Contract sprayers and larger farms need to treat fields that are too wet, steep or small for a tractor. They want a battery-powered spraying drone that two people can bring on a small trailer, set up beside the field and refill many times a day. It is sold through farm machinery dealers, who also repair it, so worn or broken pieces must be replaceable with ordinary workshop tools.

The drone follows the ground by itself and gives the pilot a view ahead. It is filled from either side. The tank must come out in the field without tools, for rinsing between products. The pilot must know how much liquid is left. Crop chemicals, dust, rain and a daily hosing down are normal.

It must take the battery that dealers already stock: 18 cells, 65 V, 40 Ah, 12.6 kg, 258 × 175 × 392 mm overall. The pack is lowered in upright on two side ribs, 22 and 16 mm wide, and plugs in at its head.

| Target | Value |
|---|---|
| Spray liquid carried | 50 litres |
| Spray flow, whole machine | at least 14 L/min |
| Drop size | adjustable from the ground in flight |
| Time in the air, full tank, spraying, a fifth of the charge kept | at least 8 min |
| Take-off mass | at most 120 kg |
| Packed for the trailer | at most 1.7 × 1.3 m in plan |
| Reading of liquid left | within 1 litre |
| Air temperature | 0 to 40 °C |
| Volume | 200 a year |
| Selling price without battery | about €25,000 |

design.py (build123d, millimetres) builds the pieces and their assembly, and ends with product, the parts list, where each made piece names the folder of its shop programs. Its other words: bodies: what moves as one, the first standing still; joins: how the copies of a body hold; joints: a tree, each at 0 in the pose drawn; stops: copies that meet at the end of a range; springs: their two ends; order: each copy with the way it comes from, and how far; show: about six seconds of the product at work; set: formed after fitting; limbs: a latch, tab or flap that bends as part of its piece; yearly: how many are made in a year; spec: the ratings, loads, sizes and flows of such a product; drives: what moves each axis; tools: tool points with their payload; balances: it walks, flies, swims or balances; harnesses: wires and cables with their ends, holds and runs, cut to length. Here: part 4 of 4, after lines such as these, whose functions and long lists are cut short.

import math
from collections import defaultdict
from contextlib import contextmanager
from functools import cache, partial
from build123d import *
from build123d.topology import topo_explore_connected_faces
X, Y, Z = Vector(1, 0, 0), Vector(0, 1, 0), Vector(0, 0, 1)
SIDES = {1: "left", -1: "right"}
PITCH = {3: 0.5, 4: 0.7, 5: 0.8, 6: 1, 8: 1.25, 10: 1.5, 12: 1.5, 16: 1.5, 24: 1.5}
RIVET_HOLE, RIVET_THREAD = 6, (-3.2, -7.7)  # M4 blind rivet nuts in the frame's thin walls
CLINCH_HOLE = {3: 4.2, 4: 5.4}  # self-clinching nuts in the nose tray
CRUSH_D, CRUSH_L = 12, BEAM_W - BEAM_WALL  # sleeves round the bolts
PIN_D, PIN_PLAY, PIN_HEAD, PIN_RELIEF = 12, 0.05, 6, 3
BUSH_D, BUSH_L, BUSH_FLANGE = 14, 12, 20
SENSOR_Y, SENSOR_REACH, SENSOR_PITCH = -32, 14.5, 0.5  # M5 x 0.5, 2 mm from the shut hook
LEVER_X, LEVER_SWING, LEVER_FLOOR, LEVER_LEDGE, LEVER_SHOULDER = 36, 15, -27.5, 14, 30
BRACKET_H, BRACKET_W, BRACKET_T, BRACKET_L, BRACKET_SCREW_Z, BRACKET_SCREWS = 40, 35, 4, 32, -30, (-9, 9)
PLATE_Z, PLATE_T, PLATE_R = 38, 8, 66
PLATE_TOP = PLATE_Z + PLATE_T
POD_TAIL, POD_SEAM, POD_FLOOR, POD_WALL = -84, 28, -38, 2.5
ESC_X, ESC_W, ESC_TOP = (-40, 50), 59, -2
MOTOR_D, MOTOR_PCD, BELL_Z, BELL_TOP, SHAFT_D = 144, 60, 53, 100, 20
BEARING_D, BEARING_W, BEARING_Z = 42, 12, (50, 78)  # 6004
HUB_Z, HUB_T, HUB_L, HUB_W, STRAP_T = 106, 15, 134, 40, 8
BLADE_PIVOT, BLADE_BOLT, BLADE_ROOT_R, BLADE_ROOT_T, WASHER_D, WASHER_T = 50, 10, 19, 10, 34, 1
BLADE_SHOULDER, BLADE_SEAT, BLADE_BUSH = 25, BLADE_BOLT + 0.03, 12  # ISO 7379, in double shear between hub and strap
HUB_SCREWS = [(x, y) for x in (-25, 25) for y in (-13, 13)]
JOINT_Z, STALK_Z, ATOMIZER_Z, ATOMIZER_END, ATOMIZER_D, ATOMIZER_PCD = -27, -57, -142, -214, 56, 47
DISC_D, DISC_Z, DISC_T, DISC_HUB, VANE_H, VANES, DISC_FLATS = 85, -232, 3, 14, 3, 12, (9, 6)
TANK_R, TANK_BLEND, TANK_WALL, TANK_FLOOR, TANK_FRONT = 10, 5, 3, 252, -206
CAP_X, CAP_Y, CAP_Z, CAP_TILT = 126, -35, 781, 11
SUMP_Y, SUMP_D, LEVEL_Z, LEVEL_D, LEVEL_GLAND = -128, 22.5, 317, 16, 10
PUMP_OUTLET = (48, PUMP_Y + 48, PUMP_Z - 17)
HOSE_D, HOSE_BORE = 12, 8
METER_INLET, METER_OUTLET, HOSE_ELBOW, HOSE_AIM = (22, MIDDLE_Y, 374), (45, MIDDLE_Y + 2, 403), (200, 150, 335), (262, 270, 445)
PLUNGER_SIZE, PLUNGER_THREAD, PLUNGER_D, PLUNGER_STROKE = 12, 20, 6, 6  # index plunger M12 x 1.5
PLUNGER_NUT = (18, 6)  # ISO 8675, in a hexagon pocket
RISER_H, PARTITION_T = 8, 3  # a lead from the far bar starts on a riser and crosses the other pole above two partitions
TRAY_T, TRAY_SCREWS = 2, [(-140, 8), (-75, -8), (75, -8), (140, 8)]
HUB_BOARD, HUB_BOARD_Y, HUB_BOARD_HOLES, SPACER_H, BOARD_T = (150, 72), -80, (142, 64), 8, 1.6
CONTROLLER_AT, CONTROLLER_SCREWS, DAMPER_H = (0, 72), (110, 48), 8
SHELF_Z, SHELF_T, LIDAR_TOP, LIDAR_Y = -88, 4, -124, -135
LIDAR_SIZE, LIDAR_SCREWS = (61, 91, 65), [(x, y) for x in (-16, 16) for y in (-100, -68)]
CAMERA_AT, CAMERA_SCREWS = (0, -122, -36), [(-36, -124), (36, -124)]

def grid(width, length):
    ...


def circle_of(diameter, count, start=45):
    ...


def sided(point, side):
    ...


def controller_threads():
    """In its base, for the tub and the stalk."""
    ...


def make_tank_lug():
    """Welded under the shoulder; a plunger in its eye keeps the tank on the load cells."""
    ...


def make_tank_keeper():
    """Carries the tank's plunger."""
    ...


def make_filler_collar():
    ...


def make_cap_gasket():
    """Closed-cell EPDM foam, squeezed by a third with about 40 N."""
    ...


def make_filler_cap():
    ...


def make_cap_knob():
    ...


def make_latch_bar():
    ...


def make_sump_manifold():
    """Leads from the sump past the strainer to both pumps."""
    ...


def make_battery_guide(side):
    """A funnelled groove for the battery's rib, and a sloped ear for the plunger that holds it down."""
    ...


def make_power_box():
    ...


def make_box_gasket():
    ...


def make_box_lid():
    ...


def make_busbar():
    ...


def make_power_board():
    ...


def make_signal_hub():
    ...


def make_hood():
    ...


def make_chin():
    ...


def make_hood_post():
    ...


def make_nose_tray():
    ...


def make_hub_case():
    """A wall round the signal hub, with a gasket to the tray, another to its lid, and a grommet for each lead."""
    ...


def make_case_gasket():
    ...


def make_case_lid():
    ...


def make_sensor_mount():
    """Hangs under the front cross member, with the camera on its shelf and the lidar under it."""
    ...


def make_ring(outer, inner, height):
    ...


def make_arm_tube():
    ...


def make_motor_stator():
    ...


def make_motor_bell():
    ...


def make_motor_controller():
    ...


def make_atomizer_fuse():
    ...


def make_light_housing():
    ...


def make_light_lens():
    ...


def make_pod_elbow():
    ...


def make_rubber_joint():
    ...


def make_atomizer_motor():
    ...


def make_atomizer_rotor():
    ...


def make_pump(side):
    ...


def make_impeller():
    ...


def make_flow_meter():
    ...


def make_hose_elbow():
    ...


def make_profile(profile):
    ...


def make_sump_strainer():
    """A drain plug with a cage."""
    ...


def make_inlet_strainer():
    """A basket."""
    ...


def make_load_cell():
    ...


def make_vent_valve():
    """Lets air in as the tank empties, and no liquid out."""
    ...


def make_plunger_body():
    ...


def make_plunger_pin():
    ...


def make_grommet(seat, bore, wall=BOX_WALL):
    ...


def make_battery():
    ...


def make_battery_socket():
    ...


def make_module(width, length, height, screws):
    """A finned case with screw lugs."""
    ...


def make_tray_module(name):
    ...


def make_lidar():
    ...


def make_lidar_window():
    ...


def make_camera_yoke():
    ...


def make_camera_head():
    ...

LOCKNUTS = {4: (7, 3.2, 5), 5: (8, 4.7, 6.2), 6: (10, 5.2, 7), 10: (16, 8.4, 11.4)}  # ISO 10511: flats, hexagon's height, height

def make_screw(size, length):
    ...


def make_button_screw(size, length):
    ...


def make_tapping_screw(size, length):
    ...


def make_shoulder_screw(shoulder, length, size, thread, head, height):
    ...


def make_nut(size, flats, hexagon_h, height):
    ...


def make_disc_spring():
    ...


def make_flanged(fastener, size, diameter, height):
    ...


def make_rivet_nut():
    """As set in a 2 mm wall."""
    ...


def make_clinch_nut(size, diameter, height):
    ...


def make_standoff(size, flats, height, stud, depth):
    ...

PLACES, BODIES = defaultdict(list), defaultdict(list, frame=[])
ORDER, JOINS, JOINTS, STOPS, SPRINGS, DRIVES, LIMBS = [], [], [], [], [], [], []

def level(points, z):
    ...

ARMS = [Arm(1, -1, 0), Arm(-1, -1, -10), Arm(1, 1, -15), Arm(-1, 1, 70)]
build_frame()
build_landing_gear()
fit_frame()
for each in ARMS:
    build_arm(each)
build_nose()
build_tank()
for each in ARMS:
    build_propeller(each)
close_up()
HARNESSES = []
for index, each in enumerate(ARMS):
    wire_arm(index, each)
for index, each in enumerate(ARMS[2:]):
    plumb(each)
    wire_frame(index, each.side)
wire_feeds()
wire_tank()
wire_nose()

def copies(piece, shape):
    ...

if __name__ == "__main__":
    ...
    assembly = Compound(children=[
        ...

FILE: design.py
        *copies("Tank lug", make_tank_lug()),  # Tank lug
        *copies("Tank keeper", make_tank_keeper()),  # Tank keeper
        *copies("Filler collar", make_filler_collar()),  # Filler collar
        *copies("Cap gasket", make_cap_gasket()),  # Cap gasket
        *copies("Filler cap", make_filler_cap()),  # Filler cap
        *copies("Cap knob", make_cap_knob()),  # Cap knob
        *copies("Latch bar", make_latch_bar()),  # Latch bar
        *copies("Sump manifold", make_sump_manifold()),  # Sump manifold
        *copies("Battery guide left", make_battery_guide(1)),  # Battery guide left
        *copies("Battery guide right", make_battery_guide(-1)),  # Battery guide right
        *copies("Power box", make_power_box()),  # Power box
        *copies("Box gasket", make_box_gasket()),  # Box gasket
        *copies("Box lid", make_box_lid()),  # Box lid
        *copies("Busbar", make_busbar()),  # Busbar
        *copies("Power board", make_power_board()),  # Power board
        *copies("Signal hub", make_signal_hub()),  # Signal hub
        *copies("Hood", make_hood()),  # Hood
        *copies("Chin", make_chin()),  # Chin
        *copies("Hood post", make_hood_post()),  # Hood post
        *copies("Nose tray", make_nose_tray()),  # Nose tray
        *copies("Hub case", make_hub_case()),  # Hub case
        *copies("Case gasket", make_case_gasket()),  # Case gasket
        *copies("Case lid", make_case_lid()),  # Case lid
        *copies("Sensor mount", make_sensor_mount()),  # Sensor mount
        *copies("Arm tube", make_arm_tube()),  # Arm tube
        *copies("Motor stator", make_motor_stator()),  # Motor stator
        *copies("Motor bell", make_motor_bell()),  # Motor bell
        *copies("Motor bearing outer ring", make_ring(BEARING_D, 27.1, BEARING_W)),  # Motor bearing outer ring
        *copies("Motor bearing inner ring", make_ring(27, SHAFT_D, BEARING_W)),  # Motor bearing inner ring
        *copies("Motor controller", make_motor_controller()),  # Motor controller
        *copies("Atomizer fuse", make_atomizer_fuse()),  # Atomizer fuse
        *copies("Position light", make_light_housing()),  # Position light
        *copies("Light lens", make_light_lens()),  # Light lens
        *copies("Controller standoff", make_standoff(4, 7, PLATE_Z - ESC_TOP, 7, 12)),  # Controller standoff
        *copies("Board spacer", make_standoff(3, 5.5, SPACER_H, 5, 6)),  # Board spacer
        *copies("Hinge bush", make_profile([(PIN_D / 2 + 0.01, 1 - BUSH_L), (BUSH_D / 2, 1 - BUSH_L), (BUSH_D / 2, 0), (BUSH_FLANGE / 2, 0), (BUSH_FLANGE / 2, 1), (PIN_D / 2 + 0.01, 1)])),  # Hinge bush
        *copies("Lever screw", make_shoulder_screw(8, LEVER_SHOULDER, 6, 11, 13, 5.5)),  # Lever screw
        *copies("Blade screw", make_shoulder_screw(BLADE_BOLT, BLADE_SHOULDER, 8, 13, 16, 7)),  # Blade screw
        *copies("Disc spring", make_disc_spring()),  # Disc spring
        *copies("Blade bush", make_ring(BLADE_BUSH + 0.04, BLADE_BOLT + 0.04, BLADE_ROOT_T)),  # Blade bush
        *copies("Rivet nut", make_rivet_nut()),  # Rivet nut
        *copies("Clinch nut M3", make_clinch_nut(3, 6.3, 1.5)),  # Clinch nut M3
        *copies("Clinch nut M4", make_clinch_nut(4, 7.9, 2)),  # Clinch nut M4
        *copies("Clinch standoff", make_ring(CLINCH_HOLE[3], 3, TRAY_T + SPACER_H)),  # Clinch standoff
        *copies("Flanged screw M4x20", make_flanged(make_button_screw(4, 20), 4, 9.4, 0.8)),  # Flanged screw M4x20
        *copies("Flanged locknut M4", make_flanged(make_nut(4, 7, 4.2, 6), 4, 10, 0.9)),  # Flanged locknut M4
        *copies("Flanged locknut M6", make_flanged(make_nut(6, 10, 6, 9.1), 6, 14.2, 1.1)),  # Flanged locknut M6
        *copies("Stem seal", Torus(10.5, 1)),  # Stem seal
        *copies("Vent valve", make_vent_valve()),  # Vent valve
        *copies("Lock sensor", make_profile([(0, -SENSOR_REACH), (2.5, -SENSOR_REACH), (2.5, 0), (4, 0), (4, 3), (2.5, 3), (2.5, 14), (0, 14)])),  # Lock sensor
        *copies("Pod elbow", make_pod_elbow()),  # Pod elbow
        *copies("Elbow nut", make_nut(16, 20, 5, 5)),  # Elbow nut
        *copies("Rubber joint", make_rubber_joint()),  # Rubber joint
        *copies("Atomizer motor", make_atomizer_motor()),  # Atomizer motor
        *copies("Atomizer rotor", make_atomizer_rotor()),  # Atomizer rotor
        *copies("Pump left", make_pump(1)),  # Pump left
        *copies("Impeller left", make_impeller()),  # Impeller left
        *copies("Pump right", make_pump(-1)),  # Pump right
        *copies("Impeller right", make_impeller()),  # Impeller right
        *copies("Pump seal", Torus(12, 1)),  # Pump seal
        *copies("Sump strainer", make_sump_strainer()),  # Sump strainer
        *copies("Manifold plug", make_profile([(0, -24), (8, -24), (8, 0), (11, 0), (11, 4), (0, 4)])),  # Manifold plug
        *copies("Level sensor", make_profile([(0, -40), (4, -40), (5, -37), (5, 2), (8, 2), (8, 4), (4, 4), (3, LEVEL_GLAND), (0, LEVEL_GLAND)])),  # Level sensor
        *copies("Inlet strainer", make_inlet_strainer()),  # Inlet strainer
        *copies("Flow meter", make_flow_meter()),  # Flow meter
        *copies("Feed pipe", make_ring(HOSE_D, HOSE_BORE, math.dist(METER_OUTLET, HOSE_ELBOW) - 12)),  # Feed pipe
        *copies("Hose elbow", make_hose_elbow()),  # Hose elbow
        *copies("Load cell", make_load_cell()),  # Load cell
        *copies("Battery", make_battery()),  # Battery
        *copies("Battery socket", make_battery_socket()),  # Battery socket
        *copies("Flight controller", make_module(100, 64, 28, grid(*CONTROLLER_SCREWS))),  # Flight controller
        *copies("Damper", make_profile([(0, -4), (1.5, -4), (1.5, 0), (4.5, 0), (4.5, DAMPER_H), (1.5, DAMPER_H), (1.5, 4), (0, 4)])),  # Damper
        *copies("Lidar computer", make_tray_module("Lidar computer")),  # Lidar computer
        *copies("Radio", make_tray_module("Radio")),  # Radio
        *copies("RTK receiver", make_tray_module("RTK receiver")),  # RTK receiver
        *copies("RTK antenna", make_profile([(0, -4), (2, -4), (2, 0), (6, 0), (6, 52), (12, 54), (12, 94, 5), (0, 94)])),  # RTK antenna
        *copies("Radio aerial", make_profile([(0, -6), (2, -6), (2, 0), (5, 0), (4, 45, 3), (0, 45)])),  # Radio aerial
        *copies("Lidar", make_lidar()),  # Lidar
        *copies("Lidar window", make_lidar_window()),  # Lidar window
        *copies("Camera yoke", make_camera_yoke()),  # Camera yoke
        *copies("Camera head", make_camera_head()),  # Camera head
        *copies("Crush sleeve 12x28", make_ring(CRUSH_D, 8.4, CRUSH_L)),  # Crush sleeve 12x28
        *copies("Washer M8", make_ring(16, 8.4, 1.6)),  # Washer M8
        *copies("Rubber washer", make_ring(10, 4.2, 1)),  # Rubber washer
        *copies("Tank grommet", make_grommet(LEVEL_D, 9.6, TANK_WALL)),  # Tank grommet
        *copies("Battery latch", make_plunger_body()),  # Battery latch
        *copies("Battery latch pin", make_plunger_pin()),  # Battery latch pin
        *copies("Tank latch", make_plunger_body()),  # Tank latch
        *copies("Tank latch pin", make_plunger_pin()),  # Tank latch pin
        *copies("Plunger nut", make_nut(PLUNGER_SIZE, *PLUNGER_NUT, PLUNGER_NUT[1])),  # Plunger nut
        *copies("Nut M8", make_nut(8, 13, 6.8, 6.8)),  # Nut M8
        *copies("Power grommet", make_grommet(18, 12)),  # Power grommet
        *copies("Trunk grommet", make_grommet(12, 6)),  # Trunk grommet
        *copies("Meter grommet", make_grommet(12, 3)),  # Meter grommet
        *copies("Cable grommet", make_grommet(10, 5)),  # Cable grommet
        *copies("Lead grommet", make_grommet(8, 3.2)),  # Lead grommet
        *copies("Lug riser", make_ring(10, 5.3, RISER_H)),  # Lug riser
        *copies("Button screw M4x6", make_button_screw(4, 6)),  # Button screw M4x6
        *copies("Button screw M4x8", make_button_screw(4, 8)),  # Button screw M4x8
        *copies("Button screw M4x10", make_button_screw(4, 10)),  # Button screw M4x10
        *copies("Button screw M4x12", make_button_screw(4, 12)),  # Button screw M4x12
        *copies("Button screw M4x16", make_button_screw(4, 16)),  # Button screw M4x16
        *copies("Button screw M4x40", make_button_screw(4, 40)),  # Button screw M4x40
        *copies("Button screw M5x8", make_button_screw(5, 8)),  # Button screw M5x8
        *copies("Button screw M5x16", make_button_screw(5, 16)),  # Button screw M5x16
        *copies("Button screw M5x45", make_button_screw(5, 45)),  # Button screw M5x45
        *copies("Locknut M4", make_nut(4, *LOCKNUTS[4])),  # Locknut M4
        *copies("Locknut M5", make_nut(5, *LOCKNUTS[5])),  # Locknut M5
        *copies("Locknut M6", make_nut(6, *LOCKNUTS[6])),  # Locknut M6
        *copies("Locknut M10", make_nut(10, *LOCKNUTS[10])),  # Locknut M10
        *copies("Screw M3x6", make_screw(3, 6)),  # Screw M3x6
        *copies("Screw M3x8", make_screw(3, 8)),  # Screw M3x8
        *copies("Screw M3x10", make_screw(3, 10)),  # Screw M3x10
        *copies("Screw M3x12", make_screw(3, 12)),  # Screw M3x12
        *copies("Screw M4x12", make_screw(4, 12)),  # Screw M4x12
        *copies("Screw M4x16", make_screw(4, 16)),  # Screw M4x16
        *copies("Screw M4x25", make_screw(4, 25)),  # Screw M4x25
        *copies("Screw M4x35", make_screw(4, 35)),  # Screw M4x35
        *copies("Screw M5x16", make_screw(5, 16)),  # Screw M5x16
        *copies("Screw M5x20", make_screw(5, 20)),  # Screw M5x20
        *copies("Screw M6x16", make_screw(6, 16)),  # Screw M6x16
        *copies("Screw M8x50", make_screw(8, 50)),  # Screw M8x50
        *copies("Screw M8x60", make_screw(8, 60)),  # Screw M8x60
        *copies("Tapping screw 2.9x13", make_tapping_screw(2.9, 13)),  # Tapping screw 2.9x13
        *copies("Tapping screw 4.2x19", make_tapping_screw(4.2, 19)),  # Tapping screw 4.2x19
    ])


def made(folder, material, finish):
    return {"folder": folder, "material": material, "finish": finish}


def bought(name, material, finish, grams, *threads):
    return {"bought": name, "material": material, "finish": finish, "grams": grams, "threads": list(threads)}


def stainless(name):
    return {"bought": name, "material": STAINLESS, "finish": STAINLESS}


def stud(size, start, end, fine=None):
    return {"male": True, "d": size, "pitch": fine or PITCH[size], "from": [0, 0, start], "to": [0, 0, end]}


def sockets(size, mouths, depth):
    return [{"male": False, "d": size, "pitch": PITCH[size], "from": [x, y, z], "to": [x, y, z + depth]} for x, y, z in mouths]


ALUMINIUM, STAINLESS = "aluminium 6061-T6", "stainless steel"

ANODISED, BLACK, WHITE, RUBBER = "#1d1d20 anodised", "black plastic", "white plastic", "black rubber"
MOTOR = "brushless outrunner motor 13825, 45 KV, 18S, 2.9 kW, 10.9 kW peak, on two sealed 6004 bearings"
ATOMIZER = "sealed brushless atomizer motor 18S 500 W with driver, check valve and M12 socket"
PUMP = "impeller pump 8 L/min with brushless motor 18S 45 W and driver"
PLUNGER = "index plunger M12x1.5, pin 6, travel 6, with rest position, stainless"
LIGHT = "LED position light 12 V 3 W"
LIDAR = "3D lidar 12 V 9 W, 91 x 61 x 65, IP67"
CAMERA = "FPV camera with tilt servo 12 V 2 W"
ROTORS = [f"{arm.name} rotor" for arm in ARMS]
SPRAYERS = [f"{side} {unit}" for side in SIDES.values() for unit in ("pump", "disc")]

product = {
    "name": "Crop-spraying quadcopter, 50 litres",
    "yearly": 200,
    "pieces": {
        "Side beam left": made("side_beam_left", ALUMINIUM, ANODISED),
        "Side beam right": made("side_beam_right", ALUMINIUM, ANODISED),
        "Front cross member": made("front_cross_member", ALUMINIUM, ANODISED),
        "Middle cross member": made("middle_cross_member", ALUMINIUM, ANODISED),
        "Rear cross member": made("rear_cross_member", ALUMINIUM, ANODISED),
        "Corner fork": made("corner_fork", ALUMINIUM, ANODISED),
        "Upper clip left": made("upper_clip_left", "PA12", BLACK),
        "Upper clip right": made("upper_clip_right", "PA12", BLACK),
        "Lower clip left": made("lower_clip_left", "PA12", BLACK),
        "Lower clip right": made("lower_clip_right", "PA12", BLACK),
        "Cable bung": made("cable_bung", "rubber EPDM", RUBBER),
        "Load bracket": made("load_bracket", ALUMINIUM, ANODISED),
        "Root sleeve CCW": made("root_sleeve_ccw", ALUMINIUM, ANODISED),
        "Root sleeve CW": made("root_sleeve_cw", ALUMINIUM, ANODISED),
        "Hinge pin": made("hinge_pin", "alloy steel 42CrMo4", "nickel"),
        "Catch pin": made("catch_pin", "alloy steel 42CrMo4", "nickel"),
        "Lock lever": made("lock_lever", "aluminium 7075-T6", ANODISED),
        "Lock spring": made("lock_spring", "stainless steel 304", STAINLESS),
        "Safety hook": made("safety_hook", "aluminium 7075-T6", ANODISED),
        "Safety spring": made("safety_spring", "stainless steel 304", STAINLESS),
        "Motor clamp": made("motor_clamp", ALUMINIUM, ANODISED),
        "Motor plate": made("motor_plate", ALUMINIUM, ANODISED),
        "Pod tub": made("pod_tub", "aluminium A380", "#1d1d20 paint"),
        "Pod cowl": made("pod_cowl", "PA6-GF30", "#34353a plastic"),
        "Propeller hub": made("propeller_hub", ALUMINIUM, ANODISED),
        "Hub strap": made("hub_strap", ALUMINIUM, ANODISED),
        "Blade washer": made("blade_washer", "acetal (POM)", BLACK),
        "Blade core CCW": made("blade_core_ccw", "PA6-GF30", "#3c3d44 plastic"),
        "Blade core CW": made("blade_core_cw", "PA6-GF30", "#3c3d44 plastic"),
        "Blade CCW": made("blade_ccw", "PA6-GF30", "#3c3d44 plastic"),
        "Blade CW": made("blade_cw", "PA6-GF30", "#3c3d44 plastic"),
        "Stalk foot": made("stalk_foot", "PA12", BLACK),
        "Stalk": made("stalk", ALUMINIUM, ANODISED),
        "Spray disc": made("spray_disc", "acetal (POM)", BLACK),
        "Disc cover": made("disc_cover", "acetal (POM)", BLACK),
        "Leg socket front left": made("leg_socket_front_left", ALUMINIUM, ANODISED),
        "Leg socket front right": made("leg_socket_front_right", ALUMINIUM, ANODISED),
        "Leg socket rear left": made("leg_socket_rear_left", ALUMINIUM, ANODISED),
        "Leg socket rear right": made("leg_socket_rear_right", ALUMINIUM, ANODISED),
        "Landing hoop left": made("landing_hoop_left", ALUMINIUM, ANODISED),
        "Landing hoop right": made("landing_hoop_right", ALUMINIUM, ANODISED),
        "Cross brace": made("cross_brace", ALUMINIUM, ANODISED),
        "Tee half": made("tee_half", "PA6-GF30", BLACK),
        "Foot": made("foot", "rubber EPDM", RUBBER),
        "Tank": made("tank", "HDPE", "#e2eaea plastic"),
        "Tank seat": made("tank_seat", "HDPE", "#e2eaea plastic"),
        "Tank lug": made("tank_lug", "HDPE", "#e2eaea plastic"),
        "Tank keeper": made("tank_keeper", "PA12", BLACK),
        "Filler collar": made("filler_collar", "HDPE", BLACK),
        "Cap gasket": made("cap_gasket", "foam", RUBBER),
        "Filler cap": made("filler_cap", "PA6-GF30", BLACK),
        "Cap knob": made("cap_knob", "PA12", BLACK),
        "Latch bar": made("latch_bar", "stainless steel 316", STAINLESS),
        "Sump manifold": made("sump_manifold", "HDPE", BLACK),
        "Battery guide left": made("battery_guide_left", "PA12", BLACK),
        "Battery guide right": made("battery_guide_right", "PA12", BLACK),
        "Power box": made("power_box", "PA12", BLACK),
        "Box gasket": made("box_gasket", "foam", RUBBER),
        "Box lid": made("box_lid", "ABS V0", BLACK),
        "Busbar": made("busbar", "copper", "copper"),
        "Power board": made("power_board", "FR4", "green plastic"),
        "Signal hub": made("signal_hub", "FR4", "green plastic"),
        "Hood": made("hood", "ASA", WHITE),
        "Chin": made("chin", "ASA", WHITE),
        "Hood post": made("hood_post", "ASA", WHITE),
        "Nose tray": made("nose_tray", "aluminium 5052-H32", ANODISED),
        "Hub case": made("hub_case", "PA12", BLACK),
        "Case gasket": made("case_gasket", "foam", RUBBER),
        "Case lid": made("case_lid", "ABS V0", BLACK),
        "Sensor mount": made("sensor_mount", "PA12", BLACK),
        "Arm tube": bought("roll-wrapped carbon tube 50 x 2 x 690, drilled", "carbon fibre", "#26272b plastic", 325),
        "Motor stator": bought(MOTOR, "electrical steel", "copper", 1230, *sockets(6, level(circle_of(MOTOR_PCD, 4), PLATE_TOP), 11)),
        "Motor bell": bought(MOTOR, "aluminium", "#2e2c30 paint", 720, *sockets(5, level(HUB_SCREWS, HUB_Z), -11)),
        "Motor bearing outer ring": bought(MOTOR, "bearing steel", "steel", 48),
        "Motor bearing inner ring": bought(MOTOR, "bearing steel", "steel", 21),
        "Motor controller": bought("potted FOC motor controller 18S, 80 A, 200 A peak, isolated CAN and PWM, accessory outlet", "aluminium", "dark grey paint", 380,
                                   *sockets(4, level(controller_threads(), POD_FLOOR + POD_WALL), 9)),
        "Atomizer fuse": bought("blade fuse 10 A 80 V DC with sealing cap", "PA6", "#c0281e plastic", 2),
        "Position light": bought(LIGHT, "PC", BLACK, 40),
        "Light lens": bought(LIGHT, "PC", WHITE, 10),
        "Controller standoff": bought("male-female hexagon standoff M4 x 40 + 7, aluminium", "aluminium", "aluminium", 4.5, stud(4, 0, -7), *sockets(4, [(0, 0, 40)], -12)),
        "Board spacer": bought("male-female hexagon standoff M3 x 8 + 5, brass", "brass", "brass", 1.7, stud(3, 0, -5), *sockets(3, [(0, 0, SPACER_H)], -6)),
        "Hinge bush": bought("flanged composite bush 12 x 14 x 12, flange 20", "mild steel strip with sintered bronze and PTFE lining", "tin-plated steel", 4.88),
        "Lever screw": bought("shoulder screw 8 x 30, M6, ISO 7379, A2", STAINLESS, STAINLESS, 19, stud(6, -2.6, -11)),
        "Blade screw": bought("shoulder screw 10 x 25, M8, ISO 7379, 12.9, black zinc flake, with locking patch", "alloy steel 12.9", "blackened steel", 29.7, stud(8, -2.8, -13)),
        "Disc spring": bought("stainless disc spring, 20 outside, 10.2 inside, 0.5 thick, 270 N", "stainless spring steel 301", STAINLESS, 0.9),
        "Blade bush": bought("plain composite bush 10 x 12 x 10", "mild steel strip with sintered bronze and PTFE lining", "tin-plated steel", 2.6),
        "Rivet nut": {**bought("blind rivet nut M4, small countersunk head, sheet 0.5-3, A2", STAINLESS, STAINLESS, 1.1, *sockets(4, [(0, 0, RIVET_THREAD[0])], RIVET_THREAD[1] - RIVET_THREAD[0])), "set": True},
        "Clinch nut M3": stainless("CLINCH M3"),
        "Clinch nut M4": stainless("CLINCH M4"),
        "Clinch standoff": stainless("STANDOFF M3x10"),
        "Flanged screw M4x20": bought("flanged button screw M4 x 20, ISO 7380-2, A2", STAINLESS, STAINLESS, 2.2, stud(4, 0, -20)),
        "Flanged locknut M4": bought("flanged nylon-insert nut M4, A2", STAINLESS, STAINLESS, 1.4, *sockets(4, [(0, 0, 0)], 6)),
        "Flanged locknut M6": bought("flanged nylon-insert nut M6, DIN 6926, A2", STAINLESS, STAINLESS, 3.6, *sockets(6, [(0, 0, 0)], 9.1)),
        "Stem seal": {"bought": "ORING 19x2", "material": "rubber FKM"},
        "Vent valve": bought("push-in FKM duckbill valve, 6 mm hole", "rubber FKM", RUBBER, 0.3),
        "Lock sensor": bought("inductive proximity switch M5 x 0.5 with locknut, 3 mm on all metals, 12 V, IP67", STAINLESS, STAINLESS, 6, stud(5, 0, -SENSOR_REACH, SENSOR_PITCH)),
        "Pod elbow": bought("push-in bulkhead elbow, 12 mm tube, M16", "acetal (POM)", BLACK, 24, stud(16, POD_WALL, -16)),
        "Elbow nut": bought("bulkhead nut M16 x 1.5", "acetal (POM)", BLACK, 2, *sockets(16, [(0, 0, 0)], 5)),
        "Rubber joint": bought("barrel vibration mount 40 x 30 with two M8 studs", "rubber", RUBBER, 55, stud(8, 0, -12), stud(8, 30, 42)),
        "Atomizer motor": bought(ATOMIZER, "aluminium", ANODISED, 230, *sockets(3, level(circle_of(ATOMIZER_PCD, 4), ATOMIZER_Z), -9)),
        "Atomizer rotor": bought(ATOMIZER, STAINLESS, STAINLESS, 80, stud(6, DISC_Z + 0.5, DISC_Z - 8.5)),
        "Pump left": bought(PUMP + ", left hand", "PP", BLACK, 240),
        "Impeller left": bought(PUMP + ", left hand", "PP", "grey plastic", 70),
        "Pump right": bought(PUMP + ", right hand", "PP", BLACK, 240),
        "Impeller right": bought(PUMP + ", right hand", "PP", "grey plastic", 70),
        "Pump seal": {"bought": "ORING 22x2", "material": "rubber FKM"},
        "Sump strainer": bought("sealed drain plug M24 x 1.5 with 50 mesh strainer", "PP", BLACK, 16, stud(24, 0, 8)),
        "Manifold plug": bought("screw plug M16 x 1.5 with FKM seal", "PP", BLACK, 6, stud(16, 0, -24)),
        "Level sensor": bought("push-in liquid level switch 12 V", "PP", "grey plastic", 18),
        "Inlet strainer": bought("filler basket strainer 110, 30 mesh", STAINLESS, STAINLESS, 40),
        "Flow meter": bought("two-channel ultrasonic flow meter 12 V, CAN, 12 mm push-in ports", "PP", BLACK, 190),
        "Feed pipe": bought("stiff PE tube 12 x 8, cut to length", "HDPE", WHITE, 10),
        "Hose elbow": bought("push-in union elbow, 12 mm tube", "acetal (POM)", WHITE, 18),
        "Load cell": bought("button load cell 50 kg, M4 stud, IP67", "aluminium", ANODISED, 35, stud(4, 0, -BRACKET_T)),
        "Battery": bought("lithium-ion battery 18S 65 V 40 Ah with protection, thermistor, fuse, power switch, fan and CAN gauge", "aluminium", "#6c6e72 paint", 12600),
        "Battery socket": bought("blade battery socket 100 V 300 A, 700 A for 10 s, floating contacts, three data contacts, sealed flange", "PA6-GF30 V0", BLACK, 110),
        "Flight controller": bought("flight controller 12 V 4 W, three inertial units, two supply inputs, two isolated CAN ports, PWM, IP67", "aluminium", "grey paint", 160),
        "Damper": bought("vibration mount 9 x 8, M3 male-female", "rubber", RUBBER, 2, stud(3, 0, -4), *sockets(3, [(0, 0, DAMPER_H)], -4)),
        "Lidar computer": bought("cased single-board computer 12 V 6 W, IP67", "aluminium", "grey paint", 120),
        "Radio": bought("2.4 GHz control and video radio 12 V 3 W, IP67", "aluminium", "grey paint", 60),
        "RTK receiver": bought("dual-antenna RTK receiver 12 V 1 W, IP67", "aluminium", "grey paint", 55),
        "RTK antenna": bought("helical RTK antenna on a mast, M4 stud", "PC", BLACK, 30, stud(4, 0, -4)),
        "Radio aerial": bought("2.4 GHz stub antenna, M4 stud", "PC", BLACK, 8, stud(4, 0, -6)),
        "Lidar": bought(LIDAR, "aluminium", "#a9abad paint", 485, *sockets(3, level(LIDAR_SCREWS, LIDAR_TOP), -8)),
        "Lidar window": bought(LIDAR, "glass", "#0c4a26 plastic", 13),
        "Camera yoke": bought(CAMERA, "PC", BLACK, 70, *sockets(3, level(CAMERA_SCREWS, SHELF_Z), 8)),
        "Camera head": bought(CAMERA, "PC", "#55565c plastic", 55),
        "Crush sleeve 12x28": bought("spacer sleeve 12 x 8.4 x 28, aluminium", "aluminium", "aluminium", 4.4),
        "Washer M8": stainless("ISO7089 M8"),
        "Rubber washer": bought("EPDM washer 10 x 4.2 x 1", "rubber EPDM", RUBBER, 0.1),
        "Tank grommet": bought("FKM tank grommet 16 x 9.6", "rubber FKM", RUBBER, 2),
        "Battery latch": bought(PLUNGER, STAINLESS, STAINLESS, 16, stud(PLUNGER_SIZE, 0, -PLUNGER_THREAD)),
        "Battery latch pin": bought(PLUNGER, STAINLESS, BLACK, 16),
        "Tank latch": bought(PLUNGER, STAINLESS, STAINLESS, 16, stud(PLUNGER_SIZE, 0, -PLUNGER_THREAD)),
        "Tank latch pin": bought(PLUNGER, STAINLESS, BLACK, 16),
        "Plunger nut": bought("thin nut M12 x 1.5, ISO 8675, A2", STAINLESS, STAINLESS, 8, *sockets(PLUNGER_SIZE, [(0, 0, 0)], PLUNGER_NUT[1])),
        "Nut M8": stainless("ISO4032 M8"),
        "Power grommet": bought("rubber grommet 18 x 12", "rubber", RUBBER, 1.5),
        "Trunk grommet": bought("rubber grommet 12 x 6", "rubber", RUBBER, 1),
        "Meter grommet": bought("rubber grommet 12 x 3", "rubber", RUBBER, 1),
        "Cable grommet": bought("rubber grommet 10 x 5", "rubber", RUBBER, 0.7),
        "Lead grommet": bought("rubber grommet 8 x 3.2", "rubber", RUBBER, 0.5),
        "Lug riser": bought("spacer sleeve 10 x 5.3 x 8, tinned copper", "copper", "copper", 4),
        "Button screw M4x6": stainless("ISO7380 M4x6 with thread-locking patch"),
        "Button screw M4x8": stainless("ISO7380 M4x8"),
        "Button screw M4x10": stainless("ISO7380 M4x10 with thread-locking patch"),
        "Button screw M4x12": stainless("ISO7380 M4x12"),
        "Button screw M4x16": stainless("ISO7380 M4x16"),
        "Button screw M4x40": stainless("ISO7380 M4x40"),
        "Button screw M5x8": stainless("ISO7380 M5x8"),
        "Button screw M5x16": stainless("ISO7380 M5x16"),
        "Button screw M5x45": stainless("ISO7380 M5x45"),
        "Locknut M4": stainless("ISO10511 M4"),
        "Locknut M5": stainless("ISO7040 M5"),
        "Locknut M6": stainless("ISO7040 M6"),
        "Locknut M10": stainless("ISO7040 M10"),
        "Screw M3x6": stainless("ISO4762 M3x6"),
        "Screw M3x8": stainless("ISO4762 M3x8"),
        "Screw M3x10": stainless("ISO4762 M3x10"),
        "Screw M3x12": stainless("ISO4762 M3x12"),
        "Screw M4x12": stainless("ISO4762 M4x12"),
        "Screw M4x16": stainless("ISO4762 M4x16"),
        "Screw M4x25": stainless("ISO4762 M4x25"),
        "Screw M4x35": stainless("ISO4762 M4x35"),
        "Screw M5x16": stainless("ISO4762 M5x16 with thread-locking patch"),
        "Screw M5x20": stainless("ISO4762 M5x20"),
        "Screw M6x16": stainless("ISO4762 M6x16"),
        "Screw M8x50": stainless("ISO4762 M8x50"),
        "Screw M8x60": stainless("ISO4762 M8x60"),
        "Tapping screw 2.9x13": stainless("TAPPING 2.9x13"),
        "Tapping screw 4.2x19": stainless("TAPPING 4.2x19"),
    },
    "bodies": BODIES,
    "joins": JOINS,
    "joints": JOINTS,
    "stops": STOPS,
    "springs": SPRINGS,
    "limbs": LIMBS,
    "drives": DRIVES,
    "tools": [{"on": "Tank-1", "at": [0, CAP_Y, 560], "payload_kg": 50}],
    "balances": True,
    "harnesses": HARNESSES,
    "order": ORDER,
    "show": [
        {"move": dict.fromkeys(ROTORS, 720), "seconds": 2},
        {"move": {**dict.fromkeys(ROTORS, 2880), **dict.fromkeys(SPRAYERS, 3600), "camera": 60}, "seconds": 4, "steady": True},
    ],
    "spec": {
        "grams": 49300,
        "volts": 65,
        "loads": [{"on": "Tank-1", "newtons": 500, "way": [0, 0, -1], "at": [0, SUMP_Y, TANK_FLOOR]}],
        "flows": [{"of": "water", "bar": 1.5, "in": [0, SUMP_Y, TANK_FLOOR - 2], "out": list(Vector(sided(PUMP_OUTLET, side)) - Y * 2), "bore": 4} for side in SIDES],
    },
}
